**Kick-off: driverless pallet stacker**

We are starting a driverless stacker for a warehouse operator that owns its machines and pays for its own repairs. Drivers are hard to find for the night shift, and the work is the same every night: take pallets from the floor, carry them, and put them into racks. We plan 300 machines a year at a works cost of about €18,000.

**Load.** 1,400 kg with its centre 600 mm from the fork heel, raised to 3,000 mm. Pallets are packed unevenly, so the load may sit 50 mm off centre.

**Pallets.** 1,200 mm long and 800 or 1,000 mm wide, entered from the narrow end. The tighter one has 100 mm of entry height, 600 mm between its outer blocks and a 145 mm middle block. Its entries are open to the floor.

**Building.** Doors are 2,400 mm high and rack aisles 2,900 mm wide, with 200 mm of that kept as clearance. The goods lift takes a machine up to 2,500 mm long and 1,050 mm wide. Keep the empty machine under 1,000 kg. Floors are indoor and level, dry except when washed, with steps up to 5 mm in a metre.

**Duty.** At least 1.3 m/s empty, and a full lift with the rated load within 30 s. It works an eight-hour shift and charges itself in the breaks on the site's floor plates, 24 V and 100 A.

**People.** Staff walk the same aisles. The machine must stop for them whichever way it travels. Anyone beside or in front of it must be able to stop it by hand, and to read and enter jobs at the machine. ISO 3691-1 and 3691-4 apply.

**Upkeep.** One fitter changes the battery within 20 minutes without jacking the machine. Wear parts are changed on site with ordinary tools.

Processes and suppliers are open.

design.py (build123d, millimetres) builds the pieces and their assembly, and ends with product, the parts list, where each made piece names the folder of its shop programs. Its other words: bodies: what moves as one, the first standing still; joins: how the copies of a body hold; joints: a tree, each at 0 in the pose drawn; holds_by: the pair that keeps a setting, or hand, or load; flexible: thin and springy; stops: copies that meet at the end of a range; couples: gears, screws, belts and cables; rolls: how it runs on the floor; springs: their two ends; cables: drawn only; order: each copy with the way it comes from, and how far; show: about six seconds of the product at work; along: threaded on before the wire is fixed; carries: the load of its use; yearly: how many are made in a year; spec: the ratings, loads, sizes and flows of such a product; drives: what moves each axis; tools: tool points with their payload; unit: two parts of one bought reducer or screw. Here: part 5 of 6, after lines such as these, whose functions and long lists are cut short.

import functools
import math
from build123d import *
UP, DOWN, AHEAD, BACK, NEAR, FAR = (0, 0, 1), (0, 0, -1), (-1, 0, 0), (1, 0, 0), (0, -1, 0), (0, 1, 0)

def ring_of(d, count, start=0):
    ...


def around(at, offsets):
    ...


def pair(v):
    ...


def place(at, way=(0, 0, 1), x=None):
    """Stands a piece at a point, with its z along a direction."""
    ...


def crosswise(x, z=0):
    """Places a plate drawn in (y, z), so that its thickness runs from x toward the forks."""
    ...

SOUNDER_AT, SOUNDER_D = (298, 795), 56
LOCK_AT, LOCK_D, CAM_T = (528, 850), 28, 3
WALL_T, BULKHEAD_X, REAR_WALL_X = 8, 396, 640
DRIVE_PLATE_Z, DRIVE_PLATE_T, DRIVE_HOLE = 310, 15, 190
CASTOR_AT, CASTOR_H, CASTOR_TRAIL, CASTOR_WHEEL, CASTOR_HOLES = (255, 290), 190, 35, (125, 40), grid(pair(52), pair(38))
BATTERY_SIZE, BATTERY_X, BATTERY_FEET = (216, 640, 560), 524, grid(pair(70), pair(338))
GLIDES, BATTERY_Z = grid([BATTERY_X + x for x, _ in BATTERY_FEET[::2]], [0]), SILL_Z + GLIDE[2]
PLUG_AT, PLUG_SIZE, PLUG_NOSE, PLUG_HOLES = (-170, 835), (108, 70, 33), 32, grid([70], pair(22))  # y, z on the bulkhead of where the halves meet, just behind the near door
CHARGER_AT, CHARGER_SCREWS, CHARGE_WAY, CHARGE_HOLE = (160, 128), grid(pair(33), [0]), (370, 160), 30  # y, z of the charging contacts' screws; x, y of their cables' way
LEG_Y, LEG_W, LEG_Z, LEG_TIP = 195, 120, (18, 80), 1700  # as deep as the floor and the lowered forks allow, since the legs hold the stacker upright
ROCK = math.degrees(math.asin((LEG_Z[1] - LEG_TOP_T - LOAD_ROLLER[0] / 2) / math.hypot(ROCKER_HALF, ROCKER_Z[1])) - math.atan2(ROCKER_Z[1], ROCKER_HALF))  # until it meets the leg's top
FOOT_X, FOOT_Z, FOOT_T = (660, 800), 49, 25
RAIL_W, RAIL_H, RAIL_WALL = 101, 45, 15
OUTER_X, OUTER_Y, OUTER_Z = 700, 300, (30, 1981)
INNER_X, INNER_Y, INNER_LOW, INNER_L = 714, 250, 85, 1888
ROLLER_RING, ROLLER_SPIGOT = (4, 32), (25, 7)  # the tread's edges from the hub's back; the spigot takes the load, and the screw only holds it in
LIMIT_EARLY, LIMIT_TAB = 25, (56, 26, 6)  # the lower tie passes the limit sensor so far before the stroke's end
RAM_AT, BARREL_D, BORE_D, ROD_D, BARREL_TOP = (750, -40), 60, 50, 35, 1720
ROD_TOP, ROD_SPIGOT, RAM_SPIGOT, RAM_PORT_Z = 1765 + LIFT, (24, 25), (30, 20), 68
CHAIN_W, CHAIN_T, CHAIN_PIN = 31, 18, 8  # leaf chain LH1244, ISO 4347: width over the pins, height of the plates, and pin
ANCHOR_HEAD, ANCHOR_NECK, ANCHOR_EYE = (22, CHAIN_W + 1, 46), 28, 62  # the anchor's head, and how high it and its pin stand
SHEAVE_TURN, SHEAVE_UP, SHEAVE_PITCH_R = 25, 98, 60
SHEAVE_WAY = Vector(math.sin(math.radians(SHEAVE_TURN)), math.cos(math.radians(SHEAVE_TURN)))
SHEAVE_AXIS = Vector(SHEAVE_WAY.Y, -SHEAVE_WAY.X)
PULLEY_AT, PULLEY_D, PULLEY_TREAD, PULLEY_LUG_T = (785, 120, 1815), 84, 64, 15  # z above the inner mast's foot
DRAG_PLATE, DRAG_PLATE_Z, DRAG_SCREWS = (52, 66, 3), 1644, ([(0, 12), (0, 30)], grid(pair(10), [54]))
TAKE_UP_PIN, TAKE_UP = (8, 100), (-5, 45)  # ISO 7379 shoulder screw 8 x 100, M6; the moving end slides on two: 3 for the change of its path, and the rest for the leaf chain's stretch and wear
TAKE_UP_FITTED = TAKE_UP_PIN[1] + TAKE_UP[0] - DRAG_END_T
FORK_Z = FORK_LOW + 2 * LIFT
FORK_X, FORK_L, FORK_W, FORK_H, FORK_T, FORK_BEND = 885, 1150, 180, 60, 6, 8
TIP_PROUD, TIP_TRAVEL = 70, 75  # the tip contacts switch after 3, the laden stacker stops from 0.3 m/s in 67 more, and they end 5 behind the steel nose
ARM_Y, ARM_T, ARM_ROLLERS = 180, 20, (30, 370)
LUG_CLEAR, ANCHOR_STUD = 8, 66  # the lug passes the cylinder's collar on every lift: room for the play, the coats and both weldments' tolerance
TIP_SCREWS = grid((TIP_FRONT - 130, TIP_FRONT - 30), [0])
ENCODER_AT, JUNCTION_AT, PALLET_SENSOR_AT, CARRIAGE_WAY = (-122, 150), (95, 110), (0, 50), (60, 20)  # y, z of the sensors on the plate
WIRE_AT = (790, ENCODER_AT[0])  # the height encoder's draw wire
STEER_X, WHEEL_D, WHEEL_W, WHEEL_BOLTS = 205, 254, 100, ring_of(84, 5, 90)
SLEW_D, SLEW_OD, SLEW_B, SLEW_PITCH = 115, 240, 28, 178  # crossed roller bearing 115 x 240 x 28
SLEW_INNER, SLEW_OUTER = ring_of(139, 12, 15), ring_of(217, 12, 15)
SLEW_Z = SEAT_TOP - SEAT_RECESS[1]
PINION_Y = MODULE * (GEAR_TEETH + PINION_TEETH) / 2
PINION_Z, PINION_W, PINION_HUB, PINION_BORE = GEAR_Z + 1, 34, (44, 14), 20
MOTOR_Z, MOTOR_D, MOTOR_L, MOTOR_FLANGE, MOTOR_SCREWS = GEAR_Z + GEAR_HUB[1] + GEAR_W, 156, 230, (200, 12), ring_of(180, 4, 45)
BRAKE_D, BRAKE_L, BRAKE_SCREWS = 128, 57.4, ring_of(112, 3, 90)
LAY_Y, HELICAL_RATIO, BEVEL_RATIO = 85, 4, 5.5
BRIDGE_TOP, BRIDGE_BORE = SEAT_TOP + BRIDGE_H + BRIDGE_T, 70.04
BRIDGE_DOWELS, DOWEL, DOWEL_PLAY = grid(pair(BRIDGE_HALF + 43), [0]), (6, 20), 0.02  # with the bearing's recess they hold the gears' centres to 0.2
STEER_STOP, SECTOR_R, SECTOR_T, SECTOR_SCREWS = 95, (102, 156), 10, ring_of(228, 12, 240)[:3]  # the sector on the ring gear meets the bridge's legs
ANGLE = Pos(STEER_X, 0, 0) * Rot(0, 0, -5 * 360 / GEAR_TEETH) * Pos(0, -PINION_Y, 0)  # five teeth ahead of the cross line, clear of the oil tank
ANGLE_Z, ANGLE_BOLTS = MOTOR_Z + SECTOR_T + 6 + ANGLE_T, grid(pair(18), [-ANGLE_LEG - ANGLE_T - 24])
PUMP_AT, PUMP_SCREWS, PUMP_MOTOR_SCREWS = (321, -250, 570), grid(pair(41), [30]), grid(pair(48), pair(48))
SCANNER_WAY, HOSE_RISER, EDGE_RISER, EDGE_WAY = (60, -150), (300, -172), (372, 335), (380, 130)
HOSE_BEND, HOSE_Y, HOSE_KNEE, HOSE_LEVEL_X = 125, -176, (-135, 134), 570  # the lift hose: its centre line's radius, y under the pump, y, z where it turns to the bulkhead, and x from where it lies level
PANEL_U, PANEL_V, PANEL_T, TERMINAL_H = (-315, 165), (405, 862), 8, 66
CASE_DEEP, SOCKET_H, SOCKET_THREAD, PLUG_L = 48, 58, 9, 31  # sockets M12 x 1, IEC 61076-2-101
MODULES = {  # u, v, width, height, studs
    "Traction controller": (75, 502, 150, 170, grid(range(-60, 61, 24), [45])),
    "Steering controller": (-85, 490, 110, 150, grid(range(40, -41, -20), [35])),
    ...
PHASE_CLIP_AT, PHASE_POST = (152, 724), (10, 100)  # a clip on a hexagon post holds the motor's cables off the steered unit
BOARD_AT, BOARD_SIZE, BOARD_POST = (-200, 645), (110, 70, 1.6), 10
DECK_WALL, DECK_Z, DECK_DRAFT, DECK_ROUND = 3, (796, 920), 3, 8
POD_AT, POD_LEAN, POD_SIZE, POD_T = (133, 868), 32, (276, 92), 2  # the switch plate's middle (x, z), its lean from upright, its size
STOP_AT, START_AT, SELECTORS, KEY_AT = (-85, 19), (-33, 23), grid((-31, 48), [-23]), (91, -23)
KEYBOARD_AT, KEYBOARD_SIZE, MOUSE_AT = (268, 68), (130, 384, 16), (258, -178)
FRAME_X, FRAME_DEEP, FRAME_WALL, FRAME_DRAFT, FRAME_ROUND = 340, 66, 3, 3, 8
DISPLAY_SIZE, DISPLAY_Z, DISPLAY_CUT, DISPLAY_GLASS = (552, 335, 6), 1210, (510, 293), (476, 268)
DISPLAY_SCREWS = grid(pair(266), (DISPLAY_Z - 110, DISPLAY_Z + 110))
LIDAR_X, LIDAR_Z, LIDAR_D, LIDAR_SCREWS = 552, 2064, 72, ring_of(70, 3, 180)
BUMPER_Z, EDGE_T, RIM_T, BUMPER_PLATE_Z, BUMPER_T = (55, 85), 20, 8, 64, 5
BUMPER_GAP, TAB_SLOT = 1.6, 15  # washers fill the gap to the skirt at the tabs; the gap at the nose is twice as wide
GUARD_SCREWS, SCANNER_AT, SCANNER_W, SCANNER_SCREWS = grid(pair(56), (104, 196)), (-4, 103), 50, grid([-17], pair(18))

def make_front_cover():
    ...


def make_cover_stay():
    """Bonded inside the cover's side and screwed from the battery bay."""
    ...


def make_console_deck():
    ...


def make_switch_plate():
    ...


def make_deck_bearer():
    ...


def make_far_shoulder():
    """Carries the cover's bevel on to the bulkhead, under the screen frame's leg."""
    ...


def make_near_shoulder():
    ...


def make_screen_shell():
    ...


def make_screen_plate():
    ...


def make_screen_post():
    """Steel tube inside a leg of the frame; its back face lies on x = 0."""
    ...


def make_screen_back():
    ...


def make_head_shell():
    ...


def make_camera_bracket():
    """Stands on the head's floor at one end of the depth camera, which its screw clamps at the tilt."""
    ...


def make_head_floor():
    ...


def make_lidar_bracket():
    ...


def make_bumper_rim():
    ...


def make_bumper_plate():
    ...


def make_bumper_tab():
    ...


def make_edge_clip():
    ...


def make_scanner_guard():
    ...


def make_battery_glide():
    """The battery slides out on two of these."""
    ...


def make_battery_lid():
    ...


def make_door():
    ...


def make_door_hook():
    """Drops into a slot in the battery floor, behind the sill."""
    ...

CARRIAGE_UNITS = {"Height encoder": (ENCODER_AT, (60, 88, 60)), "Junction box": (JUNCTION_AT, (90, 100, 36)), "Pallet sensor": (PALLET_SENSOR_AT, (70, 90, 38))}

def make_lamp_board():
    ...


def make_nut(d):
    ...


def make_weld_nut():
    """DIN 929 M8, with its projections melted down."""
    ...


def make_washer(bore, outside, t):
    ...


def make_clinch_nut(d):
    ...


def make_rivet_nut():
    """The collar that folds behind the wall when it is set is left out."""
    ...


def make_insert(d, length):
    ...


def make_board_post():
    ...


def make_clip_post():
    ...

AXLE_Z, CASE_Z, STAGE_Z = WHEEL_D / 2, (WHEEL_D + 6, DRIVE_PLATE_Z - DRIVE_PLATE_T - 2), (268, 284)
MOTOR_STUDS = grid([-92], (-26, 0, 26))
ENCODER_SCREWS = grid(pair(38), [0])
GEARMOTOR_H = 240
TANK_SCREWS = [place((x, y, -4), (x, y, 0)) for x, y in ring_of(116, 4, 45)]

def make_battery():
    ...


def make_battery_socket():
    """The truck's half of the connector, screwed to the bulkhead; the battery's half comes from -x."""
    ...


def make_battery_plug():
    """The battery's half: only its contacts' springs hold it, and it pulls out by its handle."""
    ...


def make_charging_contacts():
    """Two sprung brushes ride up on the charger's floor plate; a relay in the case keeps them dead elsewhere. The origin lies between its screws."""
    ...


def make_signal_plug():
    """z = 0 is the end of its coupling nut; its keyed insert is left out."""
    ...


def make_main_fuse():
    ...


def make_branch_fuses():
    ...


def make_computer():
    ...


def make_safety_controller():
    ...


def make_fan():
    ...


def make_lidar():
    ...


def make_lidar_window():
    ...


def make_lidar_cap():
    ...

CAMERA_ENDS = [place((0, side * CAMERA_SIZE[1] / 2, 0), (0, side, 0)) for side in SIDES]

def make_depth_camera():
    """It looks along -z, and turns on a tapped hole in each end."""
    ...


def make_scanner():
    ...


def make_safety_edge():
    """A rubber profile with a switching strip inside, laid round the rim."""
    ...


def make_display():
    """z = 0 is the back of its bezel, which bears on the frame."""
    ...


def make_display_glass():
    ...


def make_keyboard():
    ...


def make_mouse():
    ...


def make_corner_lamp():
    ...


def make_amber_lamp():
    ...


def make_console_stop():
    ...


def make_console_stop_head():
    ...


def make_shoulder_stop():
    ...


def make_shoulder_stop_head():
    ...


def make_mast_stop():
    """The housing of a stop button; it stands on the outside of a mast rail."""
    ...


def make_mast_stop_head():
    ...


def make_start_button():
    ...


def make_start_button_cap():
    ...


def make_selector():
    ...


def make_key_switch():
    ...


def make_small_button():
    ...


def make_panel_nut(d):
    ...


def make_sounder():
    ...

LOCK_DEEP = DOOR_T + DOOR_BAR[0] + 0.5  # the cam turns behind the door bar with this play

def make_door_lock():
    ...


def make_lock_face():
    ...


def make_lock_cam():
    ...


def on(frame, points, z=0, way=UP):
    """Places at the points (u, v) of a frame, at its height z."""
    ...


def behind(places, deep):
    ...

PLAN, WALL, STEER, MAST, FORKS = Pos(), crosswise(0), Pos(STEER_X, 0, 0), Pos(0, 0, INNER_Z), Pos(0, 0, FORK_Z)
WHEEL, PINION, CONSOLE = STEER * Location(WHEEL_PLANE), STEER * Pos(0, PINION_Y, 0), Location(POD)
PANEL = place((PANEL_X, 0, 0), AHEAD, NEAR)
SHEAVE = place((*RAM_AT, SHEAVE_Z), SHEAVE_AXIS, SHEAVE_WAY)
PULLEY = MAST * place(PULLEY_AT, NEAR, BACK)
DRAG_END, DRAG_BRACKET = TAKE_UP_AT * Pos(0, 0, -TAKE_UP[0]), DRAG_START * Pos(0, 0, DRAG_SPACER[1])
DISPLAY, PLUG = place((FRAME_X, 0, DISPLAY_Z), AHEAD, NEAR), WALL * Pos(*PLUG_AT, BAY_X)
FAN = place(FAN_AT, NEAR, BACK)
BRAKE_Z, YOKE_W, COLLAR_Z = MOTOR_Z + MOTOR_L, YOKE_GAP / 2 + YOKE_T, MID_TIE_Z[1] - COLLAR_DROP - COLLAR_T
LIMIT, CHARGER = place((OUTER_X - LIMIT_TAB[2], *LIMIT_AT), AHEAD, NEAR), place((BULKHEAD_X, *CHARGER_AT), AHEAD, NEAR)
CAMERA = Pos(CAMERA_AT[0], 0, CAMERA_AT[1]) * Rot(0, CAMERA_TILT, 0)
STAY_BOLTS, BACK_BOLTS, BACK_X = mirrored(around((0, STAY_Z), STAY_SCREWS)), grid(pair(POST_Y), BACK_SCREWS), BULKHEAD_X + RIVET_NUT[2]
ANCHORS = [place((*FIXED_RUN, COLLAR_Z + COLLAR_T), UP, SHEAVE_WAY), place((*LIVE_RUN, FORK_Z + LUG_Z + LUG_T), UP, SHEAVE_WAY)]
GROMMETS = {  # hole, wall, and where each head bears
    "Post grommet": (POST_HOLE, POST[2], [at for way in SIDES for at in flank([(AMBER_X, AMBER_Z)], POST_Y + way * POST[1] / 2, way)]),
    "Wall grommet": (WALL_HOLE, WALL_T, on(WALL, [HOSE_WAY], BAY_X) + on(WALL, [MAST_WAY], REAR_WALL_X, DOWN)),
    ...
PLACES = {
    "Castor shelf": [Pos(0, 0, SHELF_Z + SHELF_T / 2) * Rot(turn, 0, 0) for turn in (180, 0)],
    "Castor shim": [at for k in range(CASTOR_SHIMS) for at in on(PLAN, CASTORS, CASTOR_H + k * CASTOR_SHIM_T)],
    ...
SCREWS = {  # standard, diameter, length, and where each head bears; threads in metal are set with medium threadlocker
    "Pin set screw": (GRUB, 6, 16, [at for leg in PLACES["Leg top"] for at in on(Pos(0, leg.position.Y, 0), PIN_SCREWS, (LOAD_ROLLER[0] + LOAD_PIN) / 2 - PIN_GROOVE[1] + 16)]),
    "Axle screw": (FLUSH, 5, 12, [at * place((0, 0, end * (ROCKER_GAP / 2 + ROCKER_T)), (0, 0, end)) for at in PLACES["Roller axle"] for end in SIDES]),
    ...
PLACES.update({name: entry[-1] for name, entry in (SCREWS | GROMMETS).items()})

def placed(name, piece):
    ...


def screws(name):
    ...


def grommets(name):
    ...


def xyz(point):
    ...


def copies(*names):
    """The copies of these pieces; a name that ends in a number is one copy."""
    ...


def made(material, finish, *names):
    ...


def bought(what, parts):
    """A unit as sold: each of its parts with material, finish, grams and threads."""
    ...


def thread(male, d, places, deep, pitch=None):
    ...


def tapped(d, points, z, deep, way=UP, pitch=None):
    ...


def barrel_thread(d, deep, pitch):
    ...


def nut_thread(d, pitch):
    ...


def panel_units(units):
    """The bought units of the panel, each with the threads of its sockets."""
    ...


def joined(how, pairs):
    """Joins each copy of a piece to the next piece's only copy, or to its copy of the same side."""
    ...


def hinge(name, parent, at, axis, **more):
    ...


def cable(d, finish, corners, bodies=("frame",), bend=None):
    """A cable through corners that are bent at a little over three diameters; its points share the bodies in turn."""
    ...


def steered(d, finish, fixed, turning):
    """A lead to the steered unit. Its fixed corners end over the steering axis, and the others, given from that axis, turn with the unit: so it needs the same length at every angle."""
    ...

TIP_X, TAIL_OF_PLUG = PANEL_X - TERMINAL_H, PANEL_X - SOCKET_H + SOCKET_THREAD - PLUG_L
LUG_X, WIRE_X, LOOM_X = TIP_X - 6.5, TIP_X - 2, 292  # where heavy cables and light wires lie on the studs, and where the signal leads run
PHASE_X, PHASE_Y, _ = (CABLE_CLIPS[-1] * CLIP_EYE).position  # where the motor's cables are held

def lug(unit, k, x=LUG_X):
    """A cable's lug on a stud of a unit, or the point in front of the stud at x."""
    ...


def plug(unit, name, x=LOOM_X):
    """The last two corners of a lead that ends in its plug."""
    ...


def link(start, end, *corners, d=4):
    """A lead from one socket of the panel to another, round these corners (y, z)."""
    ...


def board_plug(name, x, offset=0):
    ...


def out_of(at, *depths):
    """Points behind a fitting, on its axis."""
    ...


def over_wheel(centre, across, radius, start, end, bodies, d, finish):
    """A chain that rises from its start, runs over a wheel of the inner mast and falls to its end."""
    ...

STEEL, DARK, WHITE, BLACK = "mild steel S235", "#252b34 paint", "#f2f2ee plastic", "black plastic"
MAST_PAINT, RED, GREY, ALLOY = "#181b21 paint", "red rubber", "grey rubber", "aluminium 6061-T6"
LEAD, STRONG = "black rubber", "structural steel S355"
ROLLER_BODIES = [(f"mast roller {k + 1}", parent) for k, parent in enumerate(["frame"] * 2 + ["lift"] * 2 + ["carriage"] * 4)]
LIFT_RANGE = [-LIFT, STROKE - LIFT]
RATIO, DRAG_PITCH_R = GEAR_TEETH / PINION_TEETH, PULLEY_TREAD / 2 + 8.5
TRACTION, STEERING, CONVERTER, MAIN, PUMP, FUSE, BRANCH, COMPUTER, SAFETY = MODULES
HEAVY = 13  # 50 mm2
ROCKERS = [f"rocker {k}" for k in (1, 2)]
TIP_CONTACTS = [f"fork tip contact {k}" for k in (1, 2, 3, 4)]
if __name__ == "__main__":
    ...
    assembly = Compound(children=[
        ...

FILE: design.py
        PANEL * Pos(*MODULES["Main fuse"][:2]) * make_main_fuse(),  # Main fuse-1
        PANEL * Pos(*MODULES["Branch fuses"][:2]) * make_branch_fuses(),  # Branch fuses-1
        PANEL * Pos(*MODULES["Computer"][:2]) * make_computer(),  # Computer-1
        PANEL * Pos(*MODULES["Safety controller"][:2]) * make_safety_controller(),  # Safety controller-1
        *placed("Board post", make_board_post()),  # Board post
        PANEL * Pos(*PHASE_CLIP_AT) * make_clip_post(),  # Clip post-1
        *placed("Signal plug", make_signal_plug()),  # Signal plug
        PANEL * Pos(*BOARD_AT, BOARD_POST) * make_lamp_board(),  # Lamp board-1
        FAN * make_fan(),  # Fan-1
        *placed("Battery glide", make_battery_glide()),  # Battery glide
        Pos(BATTERY_X, 0, BATTERY_Z) * make_battery(),  # Battery-1
        CHARGER * make_charging_contacts(),  # Charging contacts-1
        PLUG * make_battery_socket(),  # Battery socket-1
        PLUG * make_battery_plug(),  # Battery plug-1
        PLAN * make_battery_lid(),  # Battery lid-1
        *placed("Door", make_door()),  # Door
        *placed("Door hook", make_door_hook()),  # Door hook
        *placed("Door lock", make_door_lock()),  # Door lock
        *placed("Lock face", make_lock_face()),  # Lock face
        *placed("Lock nut", make_panel_nut(LOCK_D)),  # Lock nut
        *placed("Lock cam", make_lock_cam()),  # Lock cam
        *placed("Sounder", make_sounder()),  # Sounder
        *placed("Sounder nut", make_panel_nut(SOUNDER_D)),  # Sounder nut
        PLAN * make_front_cover(),  # Front cover-1
        *placed("Cover stay", make_cover_stay()),  # Cover stay
        *placed("Stay nut", make_clinch_nut(6)),  # Stay nut
        *placed("Corner lamp", make_corner_lamp()),  # Corner lamp
        *placed("Corner lamp nut", make_nut(3)),  # Corner lamp nut
        PLAN * make_deck_bearer(),  # Deck bearer-1
        PLAN * make_console_deck(),  # Console deck-1
        CONSOLE * make_switch_plate(),  # Switch plate-1
        *placed("Switch plate nut", make_nut(4)),  # Switch plate nut
        CONSOLE * Pos(*STOP_AT, POD_T) * make_console_stop(),  # Console stop-1
        CONSOLE * Pos(*STOP_AT, POD_T) * make_console_stop_head(),  # Console stop head-1
        CONSOLE * Pos(*START_AT, POD_T) * make_start_button(),  # Start button-1
        CONSOLE * Pos(*START_AT, POD_T) * make_start_button_cap(),  # Start button cap-1
        CONSOLE * Pos(*KEY_AT, POD_T) * make_key_switch(),  # Key switch-1
        *placed("Selector", make_selector()),  # Selector
        *placed("Small button", make_small_button()),  # Small button
        *placed("Switch nut", make_panel_nut(22)),  # Switch nut
        *placed("Button nut", make_panel_nut(16)),  # Button nut
        Pos(*KEYBOARD_AT, DECK_Z[1]) * make_keyboard(),  # Keyboard-1
        Pos(*MOUSE_AT, DECK_Z[1]) * make_mouse(),  # Mouse-1
        PLAN * make_far_shoulder(),  # Far shoulder-1
        PLAN * make_near_shoulder(),  # Near shoulder-1
        *placed("Shoulder insert", make_insert(5, 8)),  # Shoulder insert
        *placed("Shoulder stop", make_shoulder_stop()),  # Shoulder stop
        *placed("Shoulder stop head", make_shoulder_stop_head()),  # Shoulder stop head
        *placed("Shoulder stop nut", make_panel_nut(16)),  # Shoulder stop nut
        *placed("Mast stop", make_mast_stop()),  # Mast stop
        *placed("Mast stop head", make_mast_stop_head()),  # Mast stop head
        *placed("Screen post", make_screen_post()),  # Screen post
        *placed("Rivet nut", make_rivet_nut()),  # Rivet nut
        crosswise(FRAME_X + FRAME_WALL) * make_screen_plate(),  # Screen plate-1

        PLAN * make_screen_shell(),  # Screen shell-1
        crosswise(BACK_X) * make_screen_back(),  # Screen back-1
        DISPLAY * make_display(),  # Display-1
        DISPLAY * make_display_glass(),  # Display glass-1
        *placed("Amber lamp", make_amber_lamp()),  # Amber lamp
        *placed("Amber lamp nut", make_nut(3)),  # Amber lamp nut
        PLAN * make_head_floor(),  # Head floor-1
        PLAN * make_head_shell(),  # Head shell-1
        PLAN * make_lidar_bracket(),  # Lidar bracket-1
        *placed("Head nut", make_clinch_nut(5)),  # Head nut
        Pos(LIDAR_X, 0, LIDAR_Z) * make_lidar(),  # Lidar-1
        Pos(LIDAR_X, 0, LIDAR_Z) * make_lidar_window(),  # Lidar window-1
        Pos(LIDAR_X, 0, LIDAR_Z) * make_lidar_cap(),  # Lidar cap-1
        CAMERA * make_depth_camera(),  # Depth camera-1
        *placed("Camera bracket", make_camera_bracket()),  # Camera bracket
        PLAN * make_bumper_rim(),  # Bumper rim-1
        Pos(0, 0, BUMPER_PLATE_Z) * make_bumper_plate(),  # Bumper plate-1
        *placed("Bumper tab", make_bumper_tab()),  # Bumper tab
        *placed("Bumper nut", make_weld_nut()),  # Bumper nut
        *placed("Bumper washer", make_washer(8.4, 16, BUMPER_GAP)),  # Bumper washer
        PLAN * make_safety_edge(),  # Safety edge-1
        *placed("Edge clip", make_edge_clip()),  # Edge clip
        PLAN * make_scanner_guard(),  # Scanner guard-1
        *placed("Guard insert", make_insert(5, 8)),  # Guard insert
        Pos(SCANNER_AT[0], 0, SCANNER_AT[1]) * make_scanner(),  # Scanner-1
        *grommets("Post grommet"),  # Post grommet
        *grommets("Wall grommet"),  # Wall grommet
        *grommets("Power grommet"),  # Power grommet
        *grommets("Ledge grommet"),  # Ledge grommet
        *grommets("Hose grommet"),  # Hose grommet
        *grommets("Charge grommet"),  # Charge grommet
        *grommets("Collar grommet"),  # Collar grommet
        *grommets("Plate grommet"),  # Plate grommet
        *grommets("Shelf grommet"),  # Shelf grommet
        *grommets("Skirt grommet"),  # Skirt grommet
        *grommets("Tie grommet"),  # Tie grommet
        *grommets("Carriage grommet"),  # Carriage grommet
        *screws("Pin set screw"),  # Pin set screw
        *screws("Axle screw"),  # Axle screw
        *screws("Castor screw"),  # Castor screw
        *screws("Steering plate screw"),  # Steering plate screw
        *screws("Sector screw"),  # Sector screw
        *screws("Bearing screw"),  # Bearing screw
        *screws("Gear screw"),  # Gear screw
        *screws("Motor screw"),  # Motor screw
        *screws("Brake screw"),  # Brake screw
        *screws("Encoder screw"),  # Encoder screw
        *screws("Wheel bolt"),  # Wheel bolt
        *screws("Bridge screw"),  # Bridge screw
        *screws("Gearmotor screw"),  # Gearmotor screw
        *screws("Pinion set screw"),  # Pinion set screw
        *screws("Pinion screw"),  # Pinion screw
        *screws("Angle bracket screw"),  # Angle bracket screw
        *screws("Angle encoder screw"),  # Angle encoder screw
        *screws("Yoke set screw"),  # Yoke set screw
        *screws("Rod set screw"),  # Rod set screw
        *screws("Foot set screw"),  # Foot set screw
        *screws("Pump screw"),  # Pump screw
        *screws("Pump motor screw"),  # Pump motor screw
        *screws("Tank screw"),  # Tank screw
        *screws("Panel screw"),  # Panel screw
        *screws("Unit screw"),  # Unit screw
        *screws("Board screw"),  # Board screw
        *screws("Bearer screw"),  # Bearer screw
        *screws("Post screw"),  # Post screw
        *screws("Stay screw"),  # Stay screw
        *screws("Shoulder screw"),  # Shoulder screw
        *screws("Guard screw"),  # Guard screw
        *screws("Deck screw"),  # Deck screw
        *screws("Switch plate screw"),  # Switch plate screw
        *screws("Display screw"),  # Display screw
        *screws("Screen back screw"),  # Screen back screw
        *screws("Corner lamp screw"),  # Corner lamp screw
        *screws("Amber lamp screw"),  # Amber lamp screw
        *screws("Lid screw"),  # Lid screw
        *screws("Battery screw"),  # Battery screw
        *screws("Plug screw"),  # Plug screw
        *screws("Glide screw"),  # Glide screw
        *screws("Charging screw"),  # Charging screw
        *screws("Bumper screw"),  # Bumper screw
        *screws("Edge clip screw"),  # Edge clip screw
        *screws("Scanner screw"),  # Scanner screw
        *screws("Top roller screw"),  # Top roller screw
        *screws("Foot roller screw"),  # Foot roller screw
        *screws("Arm roller screw"),  # Arm roller screw
        *screws("Lower tie screw"),  # Lower tie screw
        *screws("Yoke screw"),  # Yoke screw
        *screws("Pulley lug screw"),  # Pulley lug screw
        *screws("Drag plate screw"),  # Drag plate screw
        *screws("Drag start screw"),  # Drag start screw
        *screws("Carriage unit screw"),  # Carriage unit screw
        *screws("Wire screw"),  # Wire screw
        *screws("Mast stop screw"),  # Mast stop screw
        *screws("Strap screw"),  # Strap screw
        *screws("Fork tip screw"),  # Fork tip screw
        *screws("Lidar bracket screw"),  # Lidar bracket screw
        *screws("Lidar screw"),  # Lidar screw
        *screws("Head floor screw"),  # Head floor screw
        *screws("Head screw"),  # Head screw
        *screws("Camera screw"),  # Camera screw
        *screws("Camera bracket screw"),  # Camera bracket screw
        *screws("Head side screw"),  # Head side screw
        *screws("Cable clip screw"),  # Cable clip screw
        *screws("Fan screw"),  # Fan screw
        *screws("Cam screw"),  # Cam screw
    ])

product = {
    "name": "Driverless pallet stacker",
    "yearly": 300,
    "pieces": {
        **made(STEEL, DARK, "Skirt", "Bulkhead", "Rear wall", "Battery floor", "Ledge", "Mast web", "Drive plate", "Castor shelf", "Door bar", "Lid rail", "Stop lug", "Fan bracket", "Battery lid"),
        **made(STRONG, MAST_PAINT, "Leg bar", "Leg top", "Leg sole", "Leg nose", "Foot plate", "Far outer rail", "Near outer rail", "Mast cheek", "Far roller pad", "Near roller pad", "Top tie", "Middle tie", "Cylinder collar",
               "Far inner rail", "Near inner rail", "Head beam", "Lower tie", "Pulley lug", "Rod socket", "Yoke plate", "Yoke block",
               "Carriage plate", "Far roller arm", "Near roller arm", "Carriage end", "Anchor lug", "Fork blade", "Fork bar", "Fork cheek"),
        **made("wear steel 450 HB", MAST_PAINT, "Guide strip"),
        **made(STEEL, MAST_PAINT, "Head lug"),
        "Sensor tab": {**made(STEEL, MAST_PAINT, "Sensor tab")["Sensor tab"], "threads": tapped(12, [(0, 0)], 0, LIMIT_TAB[2], pitch=1)},
        **made(STRONG, "blackened steel", "Rocker plate"),
        **made(STEEL, "#0e1013 paint", "Door", "Door hook", "Bumper rim", "Bumper plate", "Bumper tab", "Switch plate", "Lidar bracket", "Deck bearer", "Steering bridge", "Screen post", "Screen plate"),
        **made(STEEL, "#f2f2ee paint", "Screen back", "Head floor"),
        **made(STEEL, "zinc steel", "Drag chain plate", "Cover stay", "Steering plate", "Stop sector", "Castor shim", "Camera bracket", "Angle bracket"),
        **made("stainless steel 304", "stainless steel", "Edge clip", "Roller shim"),
        **made("steel C45", "blackened steel", "Ring gear", "Pinion", "Sheave"),
        **made("steel C45", "zinc steel", "Roller pin", "Roller axle", "Sheave pin"),
        **made("free-cutting steel 11SMnPb30", "zinc steel", "Sheave washer"),
        **made("spring steel", "blackened steel", "Take-up spring"),
        **made("aluminium 5052-H32", "aluminium", "Electrical panel"),
        **made("acetal (POM)", "white plastic", "Pulley", "Battery glide"),
        **made("ABS", WHITE, "Front cover", "Screen shell", "Head shell"),
        **made("ABS", "#1c1f24 plastic", "Console deck"),
        **made("ASA", WHITE, "Far shoulder", "Near shoulder"),
        **made("ASA", BLACK, "Scanner guard"),
        **made("FR4", "green", "Lamp board"),
        **{name: {"bought": f"{kind} M{d}x{length}"} for name, (kind, d, length, _) in SCREWS.items()},
        **bought("countersunk socket screw M16 x 40, 10.9", {name: ("alloy steel 42CrMo4", "blackened steel", 78, thread(True, 16, [Pos(0, 0, -8.8)], 31.2)) for name in ("Foot roller screw", "Arm roller screw")}),
        "Anchor nut": {"bought": "ISO4032 M16"}, "Switch plate nut": {"bought": "ISO4032 M4"}, "Corner lamp nut": {"bought": "ISO4032 M3"}, "Amber lamp nut": {"bought": "ISO4032 M3"},
        "Sensor nut": {"bought": "ISO4035 M12x1"}, "Stay nut": {"bought": "CLINCH M6"}, "Head nut": {"bought": "CLINCH M5"},
        "Shoulder insert": {"bought": "INSERT M5x8"}, "Guard insert": {"bought": "INSERT M5x8"},
        "Bumper washer": {"bought": "ISO7089 M8"}, "Steering plate washer": {"bought": "ISO7089 M12"}, "Bridge dowel": {"bought": f"ISO2338 {DOWEL[0]}x{DOWEL[1]}"},
        **bought("hexagon weld nut M8, DIN 929, bare steel", {"Bumper nut": (STEEL, DARK, 6, tapped(8, [(0, 0)], 0, 6.5, DOWN))}),
        "Sheave circlip": {"bought": "shaft circlip DIN 471 25 x 1.2, groove 23.9 x 1.3", "material": "spring steel", "finish": "blackened steel", "grams": 1.8, "flexible": True},
        **bought("blind rivet nut M4, flat head, sheet 0.5-3, steel", {"Rivet nut": (STEEL, "zinc steel", 1.4, tapped(4, [(0, 0)], -5.5, 4.5))}),
        **bought("large or penny washer M6, 25 x 1.5, zinc steel", {"Pinion washer": (STEEL, "zinc steel", 5.4)}),
        **bought("antistatic strap 25 x 2, conductive rubber", {"Antistatic strap": ("rubber NBR", LEAD, 8)}),
        **bought("sealed full-complement roller bearing for sheaves SL04 5005, 25 x 47 x 30, 65 kN static", {"Sheave outer ring": ("bearing steel 100Cr6", "steel", 150), "Sheave inner ring": ("bearing steel 100Cr6", "steel", 90)}),
        **bought("dry plain bush of filled polyamide, bore 20, 22 outside, 8 long, 80 MPa", {"Rocker bush": ("PA6-GF30", "grey plastic", 0.8)}),
        **bought("shaft key 6 x 6, 32 long, DIN 6885", {"Pinion key": ("steel C45", "steel", 8.7)}),
        **bought("shoulder screw 10 x 50, M8, ISO 7379, 12.9", {"Pulley bolt": ("alloy steel 42CrMo4", "blackened steel", 45, thread(True, 8, [Pos(0, 0, -2.8)], 10.2))}),
        **bought("shoulder screw 8 x 100, M6, ISO 7379, 12.9", {"Take-up pin": ("alloy steel 42CrMo4", "blackened steel", 46, thread(True, 6, [Pos(0, 0, -2.8)], 8.2))}),
        **bought("plain round spacer 8 x 25, bore 4.3, aluminium", {"Drag chain spacer": (ALLOY, "aluminium", 2.4)}),
        **bought("brass board pillar M3, 10 high, with stud", {"Board post": ("brass", "brass", 2.2, barrel_thread(3, 6, 0.5), tapped(3, [(0, 0)], BOARD_POST, 7))}),
        **bought("steel hexagon pillar M5, 100 high, with stud", {"Clip post": (STEEL, "zinc steel", 67, barrel_thread(5, PANEL_T - 0.5, 0.8), tapped(5, [(0, 0)], PHASE_POST[1], 12))}),
        **bought("P-clip 25 mm, band 12 wide, steel, M5", {"Cable clip": (STEEL, "zinc steel", 9)}),
        **{name: {"bought": f"cable grommet for a hole of {hole} in a wall of {wall}", "material": "rubber EPDM", "finish": LEAD, "grams": round(hole * (wall + 7) / 130, 1)} for name, (hole, wall, _) in GROMMETS.items()},
        **bought("polyurethane load roller 80 x 70 on two ball bearings 6204, 800 kg", {"Load roller": ("cast iron", "#a8321e plastic", 950)}),
        **bought("spring-loaded swivel castor 125 x 40 polyurethane, 400 kg, 120 N/mm, 11 of travel", {"Castor plate": (STEEL, "zinc steel", 950), "Castor fork": (STEEL, "zinc steel", 2200), "Castor wheel": ("cast iron", "#a8321e plastic", 1400)}),
        **bought("combined mast roller bearing 70.4 x 28 with spigot 25 and side thrust pad, 40 kN", {"Mast roller hub": ("bearing steel 100Cr6", "steel", 320, tapped(16, [(0, 0)], -ROLLER_SPIGOT[1], 29 + ROLLER_SPIGOT[1], DOWN)), "Mast roller ring": ("bearing steel 100Cr6", "steel", 570)}),
        **bought("helical-bevel wheel gearbox 22:1, 250 N m continuous, 750 N m peak, 1500 kg on the wheel", {
            "Gearbox housing": ("cast iron", "#4a5058 paint", 19000, tapped(8, SLEW_INNER, SLEW_Z, 16)), "Gearbox input": ("case-hardening steel 16MnCr5", "steel", 320),
            "Gearbox layshaft": ("case-hardening steel 16MnCr5", "steel", 2100), "Gearbox output": ("case-hardening steel 16MnCr5", "steel", 4400, tapped(12, WHEEL_BOLTS, 30, 20, DOWN))}),
        **bought("drive wheel 254 x 100, polyurethane on cast iron, 5 holes", {"Wheel centre": ("cast iron", "#4a5058 paint", 7500), "Tyre": ("polyurethane", "#a8321e plastic", 2100)}),
        **bought("crossed roller slewing bearing 115 x 240 x 28, sealed", {"Slewing outer ring": ("bearing steel 100Cr6", "steel", 3971), "Slewing inner ring": ("bearing steel 100Cr6", "steel", 2829)}),
        **bought("AC traction motor 24 V 1.5 kW 2480 rpm", {"Traction motor": (ALLOY, "aluminium", 14500, tapped(6, BRAKE_SCREWS, MOTOR_L, 20)), "Traction rotor": (STEEL, "steel", 7800)}),
        **bought("spring-applied brake 16 N m, 24 V 30 W, bore 20, with flange and tapped holes for an encoder", {"Brake body": (STEEL, "zinc steel", 3200, tapped(4, ENCODER_SCREWS, BRAKE_L, 10)), "Brake disc": (STEEL, BLACK, 255)}),
        **bought("hollow-shaft safety encoder 58 mm, 1024 pulses, two outputs, 24 V", {"Motor encoder": (ALLOY, BLACK, 180)}),
        **bought("absolute multi-turn safety encoder 58 mm, 24 V, two channels, square flange, with measuring pinion module 3, 22 teeth", {"Angle encoder": (ALLOY, BLACK, 350), "Angle pinion": ("acetal (POM)", "white plastic", 110)}),
        **bought("servo motor 24 V 400 W with planetary gearbox 40:1 and absolute encoder", {"Steering motor": (ALLOY, "black paint", 5200), "Steering shaft": ("alloy steel 42CrMo4", "steel", 280, tapped(6, [(0, 0)], PINION_Z - BRIDGE_TOP, 16, DOWN))}),
        **bought("single-acting hydraulic lift cylinder 50/35 x 1465, 250 bar", {
            "Cylinder barrel": (STRONG, MAST_PAINT, 14000, thread(False, 16.66, [place((-BARREL_D / 2, 0, RAM_PORT_Z), AHEAD)], 16, 1.337)), "Piston rod": ("steel C45", "chrome", 13200)}),
        **bought("hose burst valve G3/8, 16 L/min", {"Burst valve": (STEEL, "zinc steel", 90, barrel_thread(16.66, 12, 1.337))}),
        **bought("hydraulic pump unit 24 V 2.5 kW, 7 L/min, 200 bar, 5 L tank, with check, relief and proportional lowering valves", {
            "Pump manifold": (ALLOY, "aluminium", 3600, thread(False, 10, on(WALL, PUMP_SCREWS, BULKHEAD_X - PUMP_AT[0]), 22), tapped(6, PUMP_MOTOR_SCREWS, 60, 12), thread(False, 4, behind(TANK_SCREWS, 3.1), 9.9)),
            "Pump motor": (STEEL, "black paint", 8500), "Oil tank": ("HDPE", "white plastic", 4400)}),
        **bought("leaf chain anchor M16, 10.9, for LH1244", {"Chain anchor": ("alloy steel 42CrMo4", "blackened steel", 350, thread(True, 16, [Pos(0, 0, ANCHOR_NECK)], ANCHOR_NECK + ANCHOR_STUD))}),
        **bought("lithium iron phosphate battery 24 V 210 Ah with protection board and thermistors", {"Battery": (STEEL, "#2f3338 paint", 70000)}),
        **bought("battery connector pair 350 A with pull handle", {"Battery socket": ("PC", "red plastic", 330), "Battery plug": ("PC", "red plastic", 420)}),
        **bought("charging contacts for a floor plate 24 V 100 A, with relay and 125 A fuse", {"Charging contacts": ("PBT-GF30", BLACK, 900)}),
        **panel_units({
            TRACTION: ("combined controller 24 V for traction (AC 200 A), pump (DC 200 A), brake and valve, with precharge and safe torque off", ALLOY, BLACK, 1900),
            STEERING: ("servo drive 24 V 60 A, with precharge and safe torque off", ALLOY, BLACK, 800),
            CONVERTER: ("DC converter 24 V to 24 V 300 W, with remote on and current limit", ALLOY, "aluminium", 900),
            MAIN: ("main contactor 24 V 350 A with mirror contact", "PBT-GF30", BLACK, 650),
            PUMP: ("pump contactor 24 V 200 A with mirror contact", "PBT-GF30", BLACK, 550),
            FUSE: ("fuse 300 A in its holder", "PBT-GF30", BLACK, 200),
            BRANCH: ("fuse box with three bolt-down fuses, 125 A, 15 A and 60 A", "PBT-GF30", BLACK, 190),
            COMPUTER: ("fanless navigation computer 24 V 40 W with radio, CAN and I/O", ALLOY, "#3d4a5c paint", 1300),
            SAFETY: ("safety controller 24 V 10 W, two channels, with speed monitor and relay outputs", "PC", "yellow plastic", 600)}),
        **bought("keyed cable plug M12 x 1, straight, on its lead", {"Signal plug": ("PA6", BLACK, 9, tapped(12, [(0, 0)], 0, SOCKET_THREAD, DOWN, 1))}),
        **bought("cooling fan 80 mm, 24 V 2.4 W", {"Fan": ("PBT-GF30", BLACK, 74)}),
        **bought("draw-wire encoder 4 m, 24 V, two channels", {"Height encoder": (ALLOY, "aluminium", 450)}),  # 3,088 is drawn at the cylinder's end
        **bought("sensor junction box 24 V, 4 ports, two leads", {"Junction box": ("PC", "grey plastic", 220)}),
        **bought("time-of-flight pallet camera 24 V 8 W", {"Pallet sensor": (ALLOY, BLACK, 330)}),
        **bought("fork tip sensor 24 V, two sprung safety contacts with 75 of travel, and a photosensor", {
            "Fork tip sensor": (ALLOY, BLACK, 700, tapped(5, TIP_SCREWS, -FORK_T, 14)), "Fork tip contact": ("PA6-GF30", BLACK, 70)}),
        **bought("inductive sensor M12 x 1, 24 V, flush, 4 mm", {"Limit sensor": ("brass", "nickel", 40, thread(True, 12, [Pos(0, 0, 34)], 34 + LIMIT_TAB[2], 1))}),
        **bought("drag chain fixed end bracket 38 wide", {"Drag chain start": ("PA6-GF30", BLACK, 25, tapped(4, DRAG_SCREWS[1], 0, 18, DOWN))}),
        **bought("drag chain moving end bracket 38 wide", {"Drag chain end": ("PA6-GF30", BLACK, 35)}),
        **bought("navigation lidar 360 degrees, 30 m, 24 V 10 W", {"Lidar": (ALLOY, "#2f3338 paint", 850, tapped(5, LIDAR_SCREWS, 0, 10, DOWN)), "Lidar window": ("PC", "#4a0c1a plastic", 90), "Lidar cap": (ALLOY, "#2f3338 paint", 50)}),
        **bought("depth camera 24 V 5 W, 58 x 44 degrees", {"Depth camera": (ALLOY, BLACK, 150, thread(False, 4, CAMERA_ENDS, 9))}),
        **bought("laser obstacle scanner 24 V 4 W", {"Scanner": ("PC", BLACK, 130, tapped(3, around((-SCANNER_AT[0], 0), SCANNER_SCREWS), 0, 8, DOWN))}),
        **bought("rubber safety edge 20 x 30 with switching strip", {"Safety edge": ("rubber EPDM", "black rubber", 800)}),
        **bought("touch display 21.5 inch, panel mount, 24 V 30 W", {"Display": (ALLOY, BLACK, 5200, tapped(4, around((0, -DISPLAY_Z), DISPLAY_SCREWS), 0, DISPLAY_SIZE[2] - 1, DOWN)), "Display glass": ("glass", "#17305a plastic", 320)}),
        **bought("wireless keyboard", {"Keyboard": ("ABS", BLACK, 480)}),
        **bought("wireless mouse", {"Mouse": ("ABS", BLACK, 80)}),
        **bought("LED marker lamp 24 V 4 W, blue-white", {"Corner lamp": ("PC", "#bfe6ff plastic", 110)}),
        **bought("LED flashing lamp 24 V 3 W, amber", {"Amber lamp": ("PC", "#f08a1c plastic", 80)}),
        **bought("emergency stop button 22 mm, 60 mm head, 2 NC", {"Console stop": ("PA6", BLACK, 45, barrel_thread(22, 14, 1.5)), "Console stop head": ("PA6", "#d01e1e plastic", 25)}),
        **bought("emergency stop button 16 mm, 32 mm head, 2 NC", {"Shoulder stop": ("PA6", BLACK, 15, barrel_thread(16, 14, 1)), "Shoulder stop head": ("PA6", "#d01e1e plastic", 8)}),
        **bought("emergency stop button in a housing 60 x 104, 40 mm head, 2 NC", {"Mast stop": ("PC", "yellow plastic", 160), "Mast stop head": ("PA6", "#d01e1e plastic", 15)}),
        **bought("push button 22 mm, 24 V, 1 NO", {"Start button": ("PA6", "chrome", 35, barrel_thread(22, 14, 1.5)), "Start button cap": ("PC", "#1fa04a plastic", 2)}),
        **bought("selector switch 22 mm, 24 V", {"Selector": ("PA6", BLACK, 40, barrel_thread(22, 14, 1.5))}),
        **bought("key switch 22 mm, 24 V", {"Key switch": ("zinc", "chrome", 70, barrel_thread(22, 14, 1.5))}),
        **bought("push button 16 mm, 24 V, 1 NO", {"Small button": ("PA6", "#4a5058 plastic", 12, barrel_thread(16, 14, 1))}),
        **bought("thin panel nut M22x1.5, hexagon 27, 3 thick, brass", {"Switch nut": ("brass", "nickel", 6, nut_thread(22, 1.5))}),
        **bought("thin panel nut M16x1, hexagon 19, 2.5 thick, brass", {name: ("brass", "nickel", 2.4, nut_thread(16, 1)) for name in ("Button nut", "Shoulder stop nut")}),
        **bought("panel sounder 56 mm, 24 V 3 W", {"Sounder": ("ABS", BLACK, 90, barrel_thread(SOUNDER_D, 30, 2))}),
        **bought("panel nut M56 x 2", {"Sounder nut": ("PA6", BLACK, 8, nut_thread(SOUNDER_D, 2))}),
        **bought("cam lock 28 mm", {"Door lock": ("zinc", "chrome", 80, barrel_thread(LOCK_D, LOCK_DEEP, 1.5), tapped(5, [(0, 0)], -LOCK_DEEP, 8, DOWN)), "Lock face": ("zinc", BLACK, 6)}),
        **bought("panel nut M28 x 1.5", {"Lock nut": (STEEL, "zinc steel", 15, nut_thread(LOCK_D, 1.5))}),
        **bought("lock cam 38 x 20 x 3", {"Lock cam": (STEEL, "zinc steel", 20)}),
    },
    "bodies": {
        "frame": copies("Skirt"),
        "steer": copies("Gearbox housing", "Slewing inner ring", "Ring gear", "Gear screw", "Stop sector", "Sector screw", "Traction motor", "Motor screw", "Brake body", "Brake screw", "Motor encoder", "Encoder screw"),
        "traction": copies("Gearbox output", "Wheel centre", "Tyre", "Wheel bolt"),
        "layshaft": copies("Gearbox layshaft"),
        "rotor": copies("Gearbox input", "Traction rotor", "Brake disc"),
        "pinion": copies("Steering shaft", "Pinion key", "Pinion", "Pinion set screw", "Pinion washer", "Pinion screw"),
        "angle pinion": copies("Angle pinion"),
        "lift": copies("Far inner rail", "Near inner rail", "Guide strip", "Head beam", "Lower tie", "Lower tie screw", "Pulley lug", "Pulley lug screw", "Pulley bolt", "Piston rod", "Rod socket", "Rod set screw", "Yoke plate",
                       "Yoke block", "Yoke screw", "Yoke set screw", "Sheave pin", "Sheave circlip", "Sheave inner ring", "Sheave washer", "Mast roller hub-3", "Mast roller hub-4", "Roller shim-3", "Roller shim-4", "Foot roller screw"),
        "sheave": copies("Sheave", "Sheave outer ring"),
        "pulley": copies("Pulley"),
        "carriage": copies("Carriage plate", "Far roller arm", "Near roller arm", "Carriage end", "Anchor lug", "Fork blade", "Fork bar", "Fork cheek", "Chain anchor-2", "Anchor nut-3", "Anchor nut-4", *CARRIAGE_UNITS, "Carriage unit screw",
                           "Fork tip sensor", "Fork tip screw", "Take-up pin", "Take-up spring", "Arm roller screw", "Carriage grommet") + copies("Mast roller hub")[4:] + copies("Roller shim")[4:],
        **{name: [ring] for (name, _), ring in zip(ROLLER_BODIES, copies("Mast roller ring"))},
        **{name: [f"{piece}-{n}" for piece in ("Rocker plate", "Rocker bush", "Roller axle") for n in (2 * k - 1, 2 * k)] + [f"Axle screw-{n}" for n in range(4 * k - 3, 4 * k + 1)] for k, name in enumerate(ROCKERS, 1)},
        **{c.lower().replace("-", " "): [c] for c in copies("Load roller", "Castor fork", "Castor wheel", "Fork tip contact")},
        "take-up": copies("Drag chain end"),
    },
    "joins": [
        *joined("weld", [
            ("Skirt", "Drive plate", "Bulkhead", "Battery floor", "Rear wall", "Ledge", "Castor shelf", "Stop lug", "Bumper nut", "Far outer rail", "Near outer rail"),
            ("Bulkhead", "Drive plate", "Battery floor", "Castor shelf", "Door bar", "Lid rail-1", "Leg bar"), ("Rear wall", "Battery floor", "Ledge", "Door bar", "Lid rail-2"), ("Drive plate", "Fan bracket"),
            ("Leg bar", "Battery floor", "Leg top", "Leg sole", "Leg nose"), ("Leg top", "Leg nose"), ("Foot plate", "Leg bar-1", "Leg bar-3"), ("Middle tie", "Cylinder collar"), ("Top tie", "Mast cheek", "Head lug"),
            ("Mast cheek-1", "Near roller pad"), ("Mast cheek-2", "Far roller pad"), ("Mast web-1", "Near outer rail"), ("Mast web-2", "Far outer rail"), ("Mast web", "Rear wall", "Battery floor"),
            ("Near outer rail", "Leg bar-2", "Battery floor", "Ledge", "Middle tie", "Top tie", "Mast cheek-1", "Near roller pad"), ("Far outer rail", "Leg bar-4", "Battery floor", "Ledge", "Middle tie", "Top tie", "Mast cheek-2", "Far roller pad", "Sensor tab"),
            ("Head beam", "Near inner rail", "Far inner rail"), ("Near inner rail", "Guide strip-1"), ("Far inner rail", "Guide strip-2"), ("Yoke plate", "Rod socket", "Yoke block"),
            ("Carriage plate", "Far roller arm", "Near roller arm", "Carriage end", "Anchor lug", "Fork bar", "Fork blade"), ("Fork blade", "Fork bar", "Fork cheek"), ("Door", "Door hook"), ("Screen plate", "Screen post"), ("Bumper plate", "Bumper rim", "Bumper tab")]),
        *joined("press", [("Sheave", "Sheave outer ring"), ("Rocker plate", "Rocker bush"), ("Steering plate", "Bridge dowel"), ("Cover stay", "Stay nut"), ("Lidar bracket", "Head nut")]),
        *joined("press", [("Scanner guard", "Guard insert"), ("Near shoulder", "Shoulder insert-1", "Shoulder insert-2"), ("Far shoulder", "Shoulder insert-3", "Shoulder insert-4")]),  # knurled, and melted in
        *joined("crimp", [("Screen post", "Rivet nut")]),
        *joined("glue", [("Front cover", "Cover stay"), ("Bumper rim", "Safety edge"), ("Display", "Display glass")]),  # the display comes with its glass bonded
        *joined("snap", [("Sheave pin", "Sheave circlip")]),
        *joined("rests", [("Console deck", "Keyboard", "Mouse")]),
    ],
    "joints": [
        hinge("steer", "frame", STEER * Pos(0, 0, SLEW_Z + SLEW_B / 2), UP, range=pair(STEER_STOP)),  # the controller steers within 90 each way
        hinge("traction", "steer", WHEEL, FAR),
        hinge("layshaft", "steer", STEER * Pos(0, LAY_Y, CASE_Z[0]), UP),
        hinge("rotor", "steer", STEER * Pos(0, 0, MOTOR_Z), UP),
        hinge("pinion", "frame", PINION * Pos(0, 0, BRIDGE_TOP), UP),
        hinge("angle pinion", "frame", ANGLE * Pos(0, 0, ANGLE_Z), UP),
        {"name": "lift", "type": "slide", "on": "frame", "moves": "lift", "at": [*RAM_AT, BARREL_TOP], "axis": UP, "range": LIFT_RANGE},
        {"name": "carriage", "type": "slide", "on": "lift", "moves": "carriage", "at": [INNER_X + RAIL_W / 2, 0, FORK_Z + ARM_ROLLERS[0]], "axis": UP, "range": LIFT_RANGE},
        {"name": "take-up", "type": "slide", "on": "carriage", "moves": "take-up", "at": xyz(DRAG_END.position), "axis": UP, "range": TAKE_UP, "holds_by": "load"},  # the drag chain pulls it against its springs
        *[{"name": name, "type": "slide", "on": "carriage", "moves": name, "at": xyz((at * Pos(0, 0, -TIP_TRAVEL)).position), "axis": BACK, "range": [-TIP_TRAVEL, 0], "holds_by": "load"} for name, at in zip(TIP_CONTACTS, PLACES["Fork tip contact"])],
        hinge("sheave", "lift", SHEAVE, SHEAVE_AXIS),
        hinge("pulley", "lift", PULLEY, FAR),
        *[hinge(name, parent, at * Pos(0, 0, 18), FAR) for (name, parent), at in zip(ROLLER_BODIES, PLACES["Mast roller ring"])],
        *[hinge(name, "frame", at, FAR, range=pair(round(ROCK, 2)), holds_by="load") for name, at in zip(ROCKERS, PLACES["Roller pin"])],
        *[hinge(f"load roller {k + 1}", ROCKERS[k // 2], at, FAR) for k, at in enumerate(PLACES["Load roller"])],
        *[hinge(f"castor fork {k}", "frame", at * Pos(0, 0, CASTOR_H - 12), UP) for k, at in enumerate(PLACES["Castor fork"], 1)],
        *[hinge(f"castor wheel {k}", f"castor fork {k}", at, FAR) for k, at in enumerate(PLACES["Castor wheel"], 1)],
    ],
    "stops": [
        *[{"joint": "lift", "at": end, "between": ["Piston rod-1", "Cylinder barrel-1"]} for end in LIFT_RANGE],  # in use the pump slows at the limit sensor, and the encoder ends the lift just short of this
        *[{"joint": "steer", "at": end, "between": ["Stop sector-1", "Steering bridge-1"]} for end in pair(STEER_STOP)],
        {"joint": "take-up", "at": TAKE_UP[0], "between": ["Drag chain end-1", "Carriage plate-1"]},
        *[{"joint": name, "at": -TIP_TRAVEL, "between": [f"Fork tip contact-{k + 1}", f"Fork tip sensor-{k // 2 + 1}"]} for k, name in enumerate(TIP_CONTACTS)],
        *[{"joint": name, "at": end, "between": [f"Rocker plate-{2 * k}", f"Leg top-{k}"]} for k, name in enumerate(ROCKERS, 1) for end in pair(round(ROCK, 2))],
    ],
    "springs": [{"copy": name, "from": ["take-up", xyz(at.position)], "to": ["carriage", xyz((at * Pos(0, 0, TAKE_UP_FITTED)).position)]} for name, at in zip(copies("Take-up spring"), PLACES["Take-up spring"])],
    "couples": [
        {"follows": "pinion", "drive": "steer", "ratio": -RATIO, "between": ["Pinion-1", "Ring gear-1"]},
        {"follows": "angle pinion", "drive": "steer", "ratio": -RATIO, "between": ["Angle pinion-1", "Ring gear-1"]},
        {"follows": "layshaft", "drive": "traction", "ratio": BEVEL_RATIO, "between": ["Gearbox layshaft-1", "Gearbox output-1"], "unit": True},
        {"follows": "rotor", "drive": "layshaft", "ratio": -HELICAL_RATIO, "between": ["Gearbox input-1", "Gearbox layshaft-1"], "unit": True},
        {"follows": "carriage", "drive": "lift", "ratio": 1, "cable": True},  # by the leaf chain, so that the forks go twice the mast's way
    ],
    "rolls": {"along": BACK, "driven_by": "traction", "wheels": [["traction", "Tyre-1"], *[[c.lower().replace("-", " "), c] for c in copies("Load roller", "Castor wheel")]]},
    "drives": [
        {"joint": "steer", "by": ["Steering motor-1", "Steering shaft-1"], "rated": 180, "peak": 450, "speed": 60, "brake": False},  # 1.27 N m x 40 x 4, less the gears' loss
        {"joint": "traction", "by": ["Traction motor-1", "Traction rotor-1"], "rated": 120, "peak": 400, "speed": 675, "brake": True},
        {"joint": "lift", "by": ["Cylinder barrel-1", "Piston rod-1"], "rated": 34000, "peak": 38000, "speed": 59, "brake": True},  # 180 bar on 50 mm, relief at 200, less the seal's drag; the brake is the check valve
    ],
    # The castors' springs leave 470 kg on the drive wheel when empty, and 350 kg in a dip of 5.
    # With the rated load at full height the stacker leans onto a castor's stop on a slope of 1 degree, and tips at 2.4 to 2.9. So it stacks on level floors only, and the safety controller
    # holds it to 0.3 m/s with the forks above 500 or leading; the tightest turn then equals a slope of 0.4 degrees.
    "tools": [{"on": "Fork blade-1", "at": [FORK_X + 600, -LEG_Y, FORK_Z], "payload_kg": 700}, {"on": "Fork blade-2", "at": [FORK_X + 600, LEG_Y, FORK_Z], "payload_kg": 700}],
    "carries": [{"on": copies("Fork blade"), "newtons": 13730}],
    # Traction rail: battery, 24 V, 240 A when it drives and lifts at once, by the 350 A plug, the 300 A main fuse and the 350 A main contactor, on 50 mm2 cable.
    #   The controllers hold the battery's current to 300 A, and precharge from the control rail before the contactor closes.
    #   Traction motor (1.5 kW, 3 phases) and its encoder: traction controller. Pump motor (2.5 kW, 130 A): plus by the pump contactor, minus by that controller's chopper, which sets the lifting speed.
    #   Brake and lowering valve: that controller's outputs, which are dead once the main contactor opens, and which reach their coils only through relays of the safety controller.
    #   Steering motor (400 W, 52 A peak) and its encoder: steering controller, behind a 60 A branch fuse.
    #   Charging, 100 A: by the contacts under the body, whose relay the computer closes on the dock, on 25 mm2 cable with a 125 A branch fuse at its tap beside the main fuse;
    #   or by hand at the battery's plug, which also isolates the truck.
    # Control rail: converter, 24 V, 12 A, behind a 15 A branch fuse of its own, ahead of the main fuse; the key switches it on. Its cables have two cores or more.
    #   Safety controller, inputs: five stop buttons (the mast rails' two in series on one lead), start button, safety edge, low scanner, fork tip contacts, limit sensor, both contactors' mirror contacts, and wheel speed, steering angle
    #   and fork height, each from a two-channel encoder with a lead of its own, by which it limits the speed and picks the scanner's field. The angle is read off the ring gear,
    #   and must agree with the steering motor's count within 3 degrees. Outputs, each by itself: main contactor, pump contactor, safe torque off of both controllers, brake, lowering valve.
    #   A stop opens them all: the motors lose their torque, the brake falls in, and the valve's spring shuts it, whatever the computer does.
    #   Computer: CAN to both controllers (travel, steer, lift, lower) and to the safety controller, selectors and buttons, display, lidar, depth camera, and by the drag chain the carriage's sensors.
    #   Lamp board, 2 A fuse: corner lamps, amber lamps and sounders, each switched by the computer, and the fan.
    # Sensors come with their leads. The lugs on the studs, the lamp board's plugs and the ties that hold the harness are left out
    "cables": [
        over_wheel(SHEAVE.position, SHEAVE_WAY, SHEAVE_PITCH_R, out_of(ANCHORS[0], -ANCHOR_EYE), out_of(ANCHORS[1], -ANCHOR_EYE)[0], ("frame", "carriage"), CHAIN_T, "blackened steel"),  # leaf chain LH1244, ISO 4347, 99 pitches of 19.05, breaks at 97.9 kN or more
        *[over_wheel(PULLEY.position + (0, y, 0), BACK, DRAG_PITCH_R, [(OUTER_X + 9, PULLEY_AT[1] + y, DRAG_PLATE_Z + 84)], out_of(DRAG_END * Pos(0, y, 0), -30)[0], ("frame", "take-up"), 16, BLACK)
          for y in pair(9)],  # the drag chain's two lanes, for the data lead and the safety lead

        cable(1, "steel", [(*WIRE_AT, FORK_Z + ENCODER_AT[1] - 28), (*WIRE_AT, FOOT_Z + 5)], ("carriage", "frame")),  # draw wire; its eye lies under the wire screw
        cable(16, LEAD, [(HOSE_RISER[0], HOSE_Y, PUMP_AT[2] + 18), (HOSE_RISER[0], HOSE_Y, DRIVE_PLATE_Z - DRIVE_PLATE_T), (HOSE_RISER[0], *HOSE_KNEE),
                         (HOSE_LEVEL_X, RAM_AT[1], RAM_PORT_Z), (RAM_AT[0] - 66, RAM_AT[1], RAM_PORT_Z)], bend=HOSE_BEND),  # hose DN8, 250 bar
        # Traction rail
        cable(HEAVY, RED, [(504, -250, BATTERY_Z + 580), (504, -250, 849), (504, -350, 849), (420, -350, 849), (420, PLUG_AT[0] - 76, 849)]),
        cable(HEAVY, LEAD, [(544, -250, BATTERY_Z + 580), (544, -250, 854), (544, -368, 821), (420, -368, 821), (420, PLUG_AT[0] - 76, 821)]),
        cable(HEAVY, RED, [(420, PLUG_AT[0] + 108, 849), (420, 82, 849), (LUG_X, 82, 849), (LUG_X, 55, 745), lug(FUSE, 0)]),
        cable(HEAVY, LEAD, [(420, PLUG_AT[0] + 108, 821), (420, 97, 821), (302, 97, 821), (302, 97, 598), (308, -15, 598), lug(TRACTION, 0)]),
        cable(HEAVY, RED, [lug(FUSE, 1), lug(MAIN, 0)]),
        cable(HEAVY, RED, [lug(MAIN, 1), lug(PUMP, 0)]),
        cable(HEAVY, RED, [lug(PUMP, 0), lug(TRACTION, 1)]),
        cable(HEAVY, RED, [lug(PUMP, 1), (300, -170, 690), (296, -170, 820.5), (296, -230, 820.5)]),
        cable(HEAVY, LEAD, [lug(TRACTION, 2), (LUG_X, -125, 605), (346, -170, 640), (346, -170, 820.5), (346, -230, 820.5)]),
        *[steered(10, "orange rubber", [lug(TRACTION, 3 + k, TIP_X), lug(TRACTION, 3 + k, PHASE_X + u), (PHASE_X + u, PHASE_Y + v, 690), (PHASE_X + u, PHASE_Y + v, z), (STEER_X + 2 * w, w, z)], [(x, y, z), (x, y, BRAKE_Z - 1)])
          for k, ((u, v), w, z, (x, y)) in enumerate(zip(ring_of(12, 3, 60), (3, -3, 0), (762, 762, 771), [MOTOR_STUDS[n] for n in (2, 0, 1)]))],
        cable(6, RED, [lug(MAIN, 1, TIP_X), lug(MAIN, 1, 300), (300, -20, 615), (300, 40, 615), lug(BRANCH, 2, 300), lug(BRANCH, 2, TIP_X)]),
        cable(6, RED, [lug(BRANCH, 5, TIP_X - 3), lug(STEERING, 0, TIP_X - 3)]),
        cable(6, LEAD, [lug(TRACTION, 0, TIP_X - 3), (TIP_X - 3, -15, 496), (TIP_X - 3, 65, 496), lug(STEERING, 1, TIP_X - 3)]),
        *[cable(5, "orange rubber", [lug(STEERING, 2 + k, TIP_X), lug(STEERING, 2 + k, 284), (284, PINION_Y, 602 - 7 * k), (STEER_X + 43, PINION_Y, 602 - 7 * k)]) for k in range(3)],
        cable(10, RED, [(CHARGE_WAY[0] - 2, CHARGE_WAY[1] - 5.5, CHARGER_AT[1] - 13), (CHARGE_WAY[0] - 2, CHARGE_WAY[1] - 5.5, 575), (LUG_X, 140, 620), (LUG_X, 140, 700), lug(BRANCH, 3)]),
        cable(10, RED, [lug(FUSE, 0), lug(BRANCH, 0)]),  # the tap, 54 long
        cable(10, LEAD, [(CHARGE_WAY[0] - 2, CHARGE_WAY[1] + 5.5, CHARGER_AT[1] - 13), (CHARGE_WAY[0] - 2, CHARGE_WAY[1] + 5.5, 540), (309, 160, 580), (309, 15, 580), lug(TRACTION, 0)]),
        # Control rail
        cable(4, RED, [lug(BRANCH, 0, WIRE_X), lug(BRANCH, 1, WIRE_X)]),
        cable(4, RED, [lug(BRANCH, 4, WIRE_X), (WIRE_X, 122, 652), (WIRE_X, 122, 592), (WIRE_X, 205, 592), lug(CONVERTER, 0, WIRE_X)]),
        cable(4, LEAD, [lug(STEERING, 1, WIRE_X), (WIRE_X, 80, 502), (WIRE_X, 235, 502), lug(CONVERTER, 1, WIRE_X)]),
        link((CONVERTER, "safety"), (SAFETY, "supply")),
        link((CONVERTER, "computer"), (COMPUTER, "supply"), (150, 560), (150, 722), (-18, 722)),
        cable(4, GREY, [*plug(CONVERTER, "board")[::-1], *board_plug("J1", LOOM_X)]),
        link((COMPUTER, "safety"), (SAFETY, "computer")),
        link((COMPUTER, "bus"), (STEERING, "bus"), (-82, 728), (73, 728)),
        link((STEERING, "bus on"), (TRACTION, "bus")),
        cable(4, GREY, [*plug(COMPUTER, "board")[::-1], (LOOM_X, -50, 734), (LOOM_X, 120, 734), *board_plug("J2", LOOM_X)]),
        cable(4, GREY, [*plug(COMPUTER, "charger")[::-1], (LOOM_X, -114, 740), (LOOM_X, 142, 740), (LOOM_X, 142, 570), (CHARGE_WAY[0] + 7, CHARGE_WAY[1], 570), (CHARGE_WAY[0] + 7, CHARGE_WAY[1], CHARGER_AT[1] - 13)]),
        cable(5, GREY, [*plug(STEERING, "encoder", 275)[::-1], (275, 121, 690), (STEER_X, PINION_Y, 690), (STEER_X, PINION_Y, BRIDGE_TOP + GEARMOTOR_H)]),
        steered(5, GREY, [*plug(TRACTION, "encoder", 280)[::-1], (280, -160, 500), (254, -150, 690), (254, -150, 738), (STEER_X, -4, 738)], [(-45, -16, 738), (-20, -8, BRAKE_Z + BRAKE_L + 28)]),
        # Safety circuit
        link((SAFETY, "main"), (MAIN, "coil"), (187, 705), (-29, 705), d=3),
        link((SAFETY, "pump"), (PUMP, "coil"), (151, 712), (-125, 712), d=3),
        link((SAFETY, "steering"), (STEERING, "safety"), (223, 430), (97, 430)),
        link((SAFETY, "traction"), (TRACTION, "safety"), (178, 690), (178, 422), (-75, 422)),
        cable(4, GREY, [*plug(SAFETY, "valve", 268)[::-1], (268, -120, 796), (180, -235, 700), (180, -235, 600), (206, -235, 600)]),
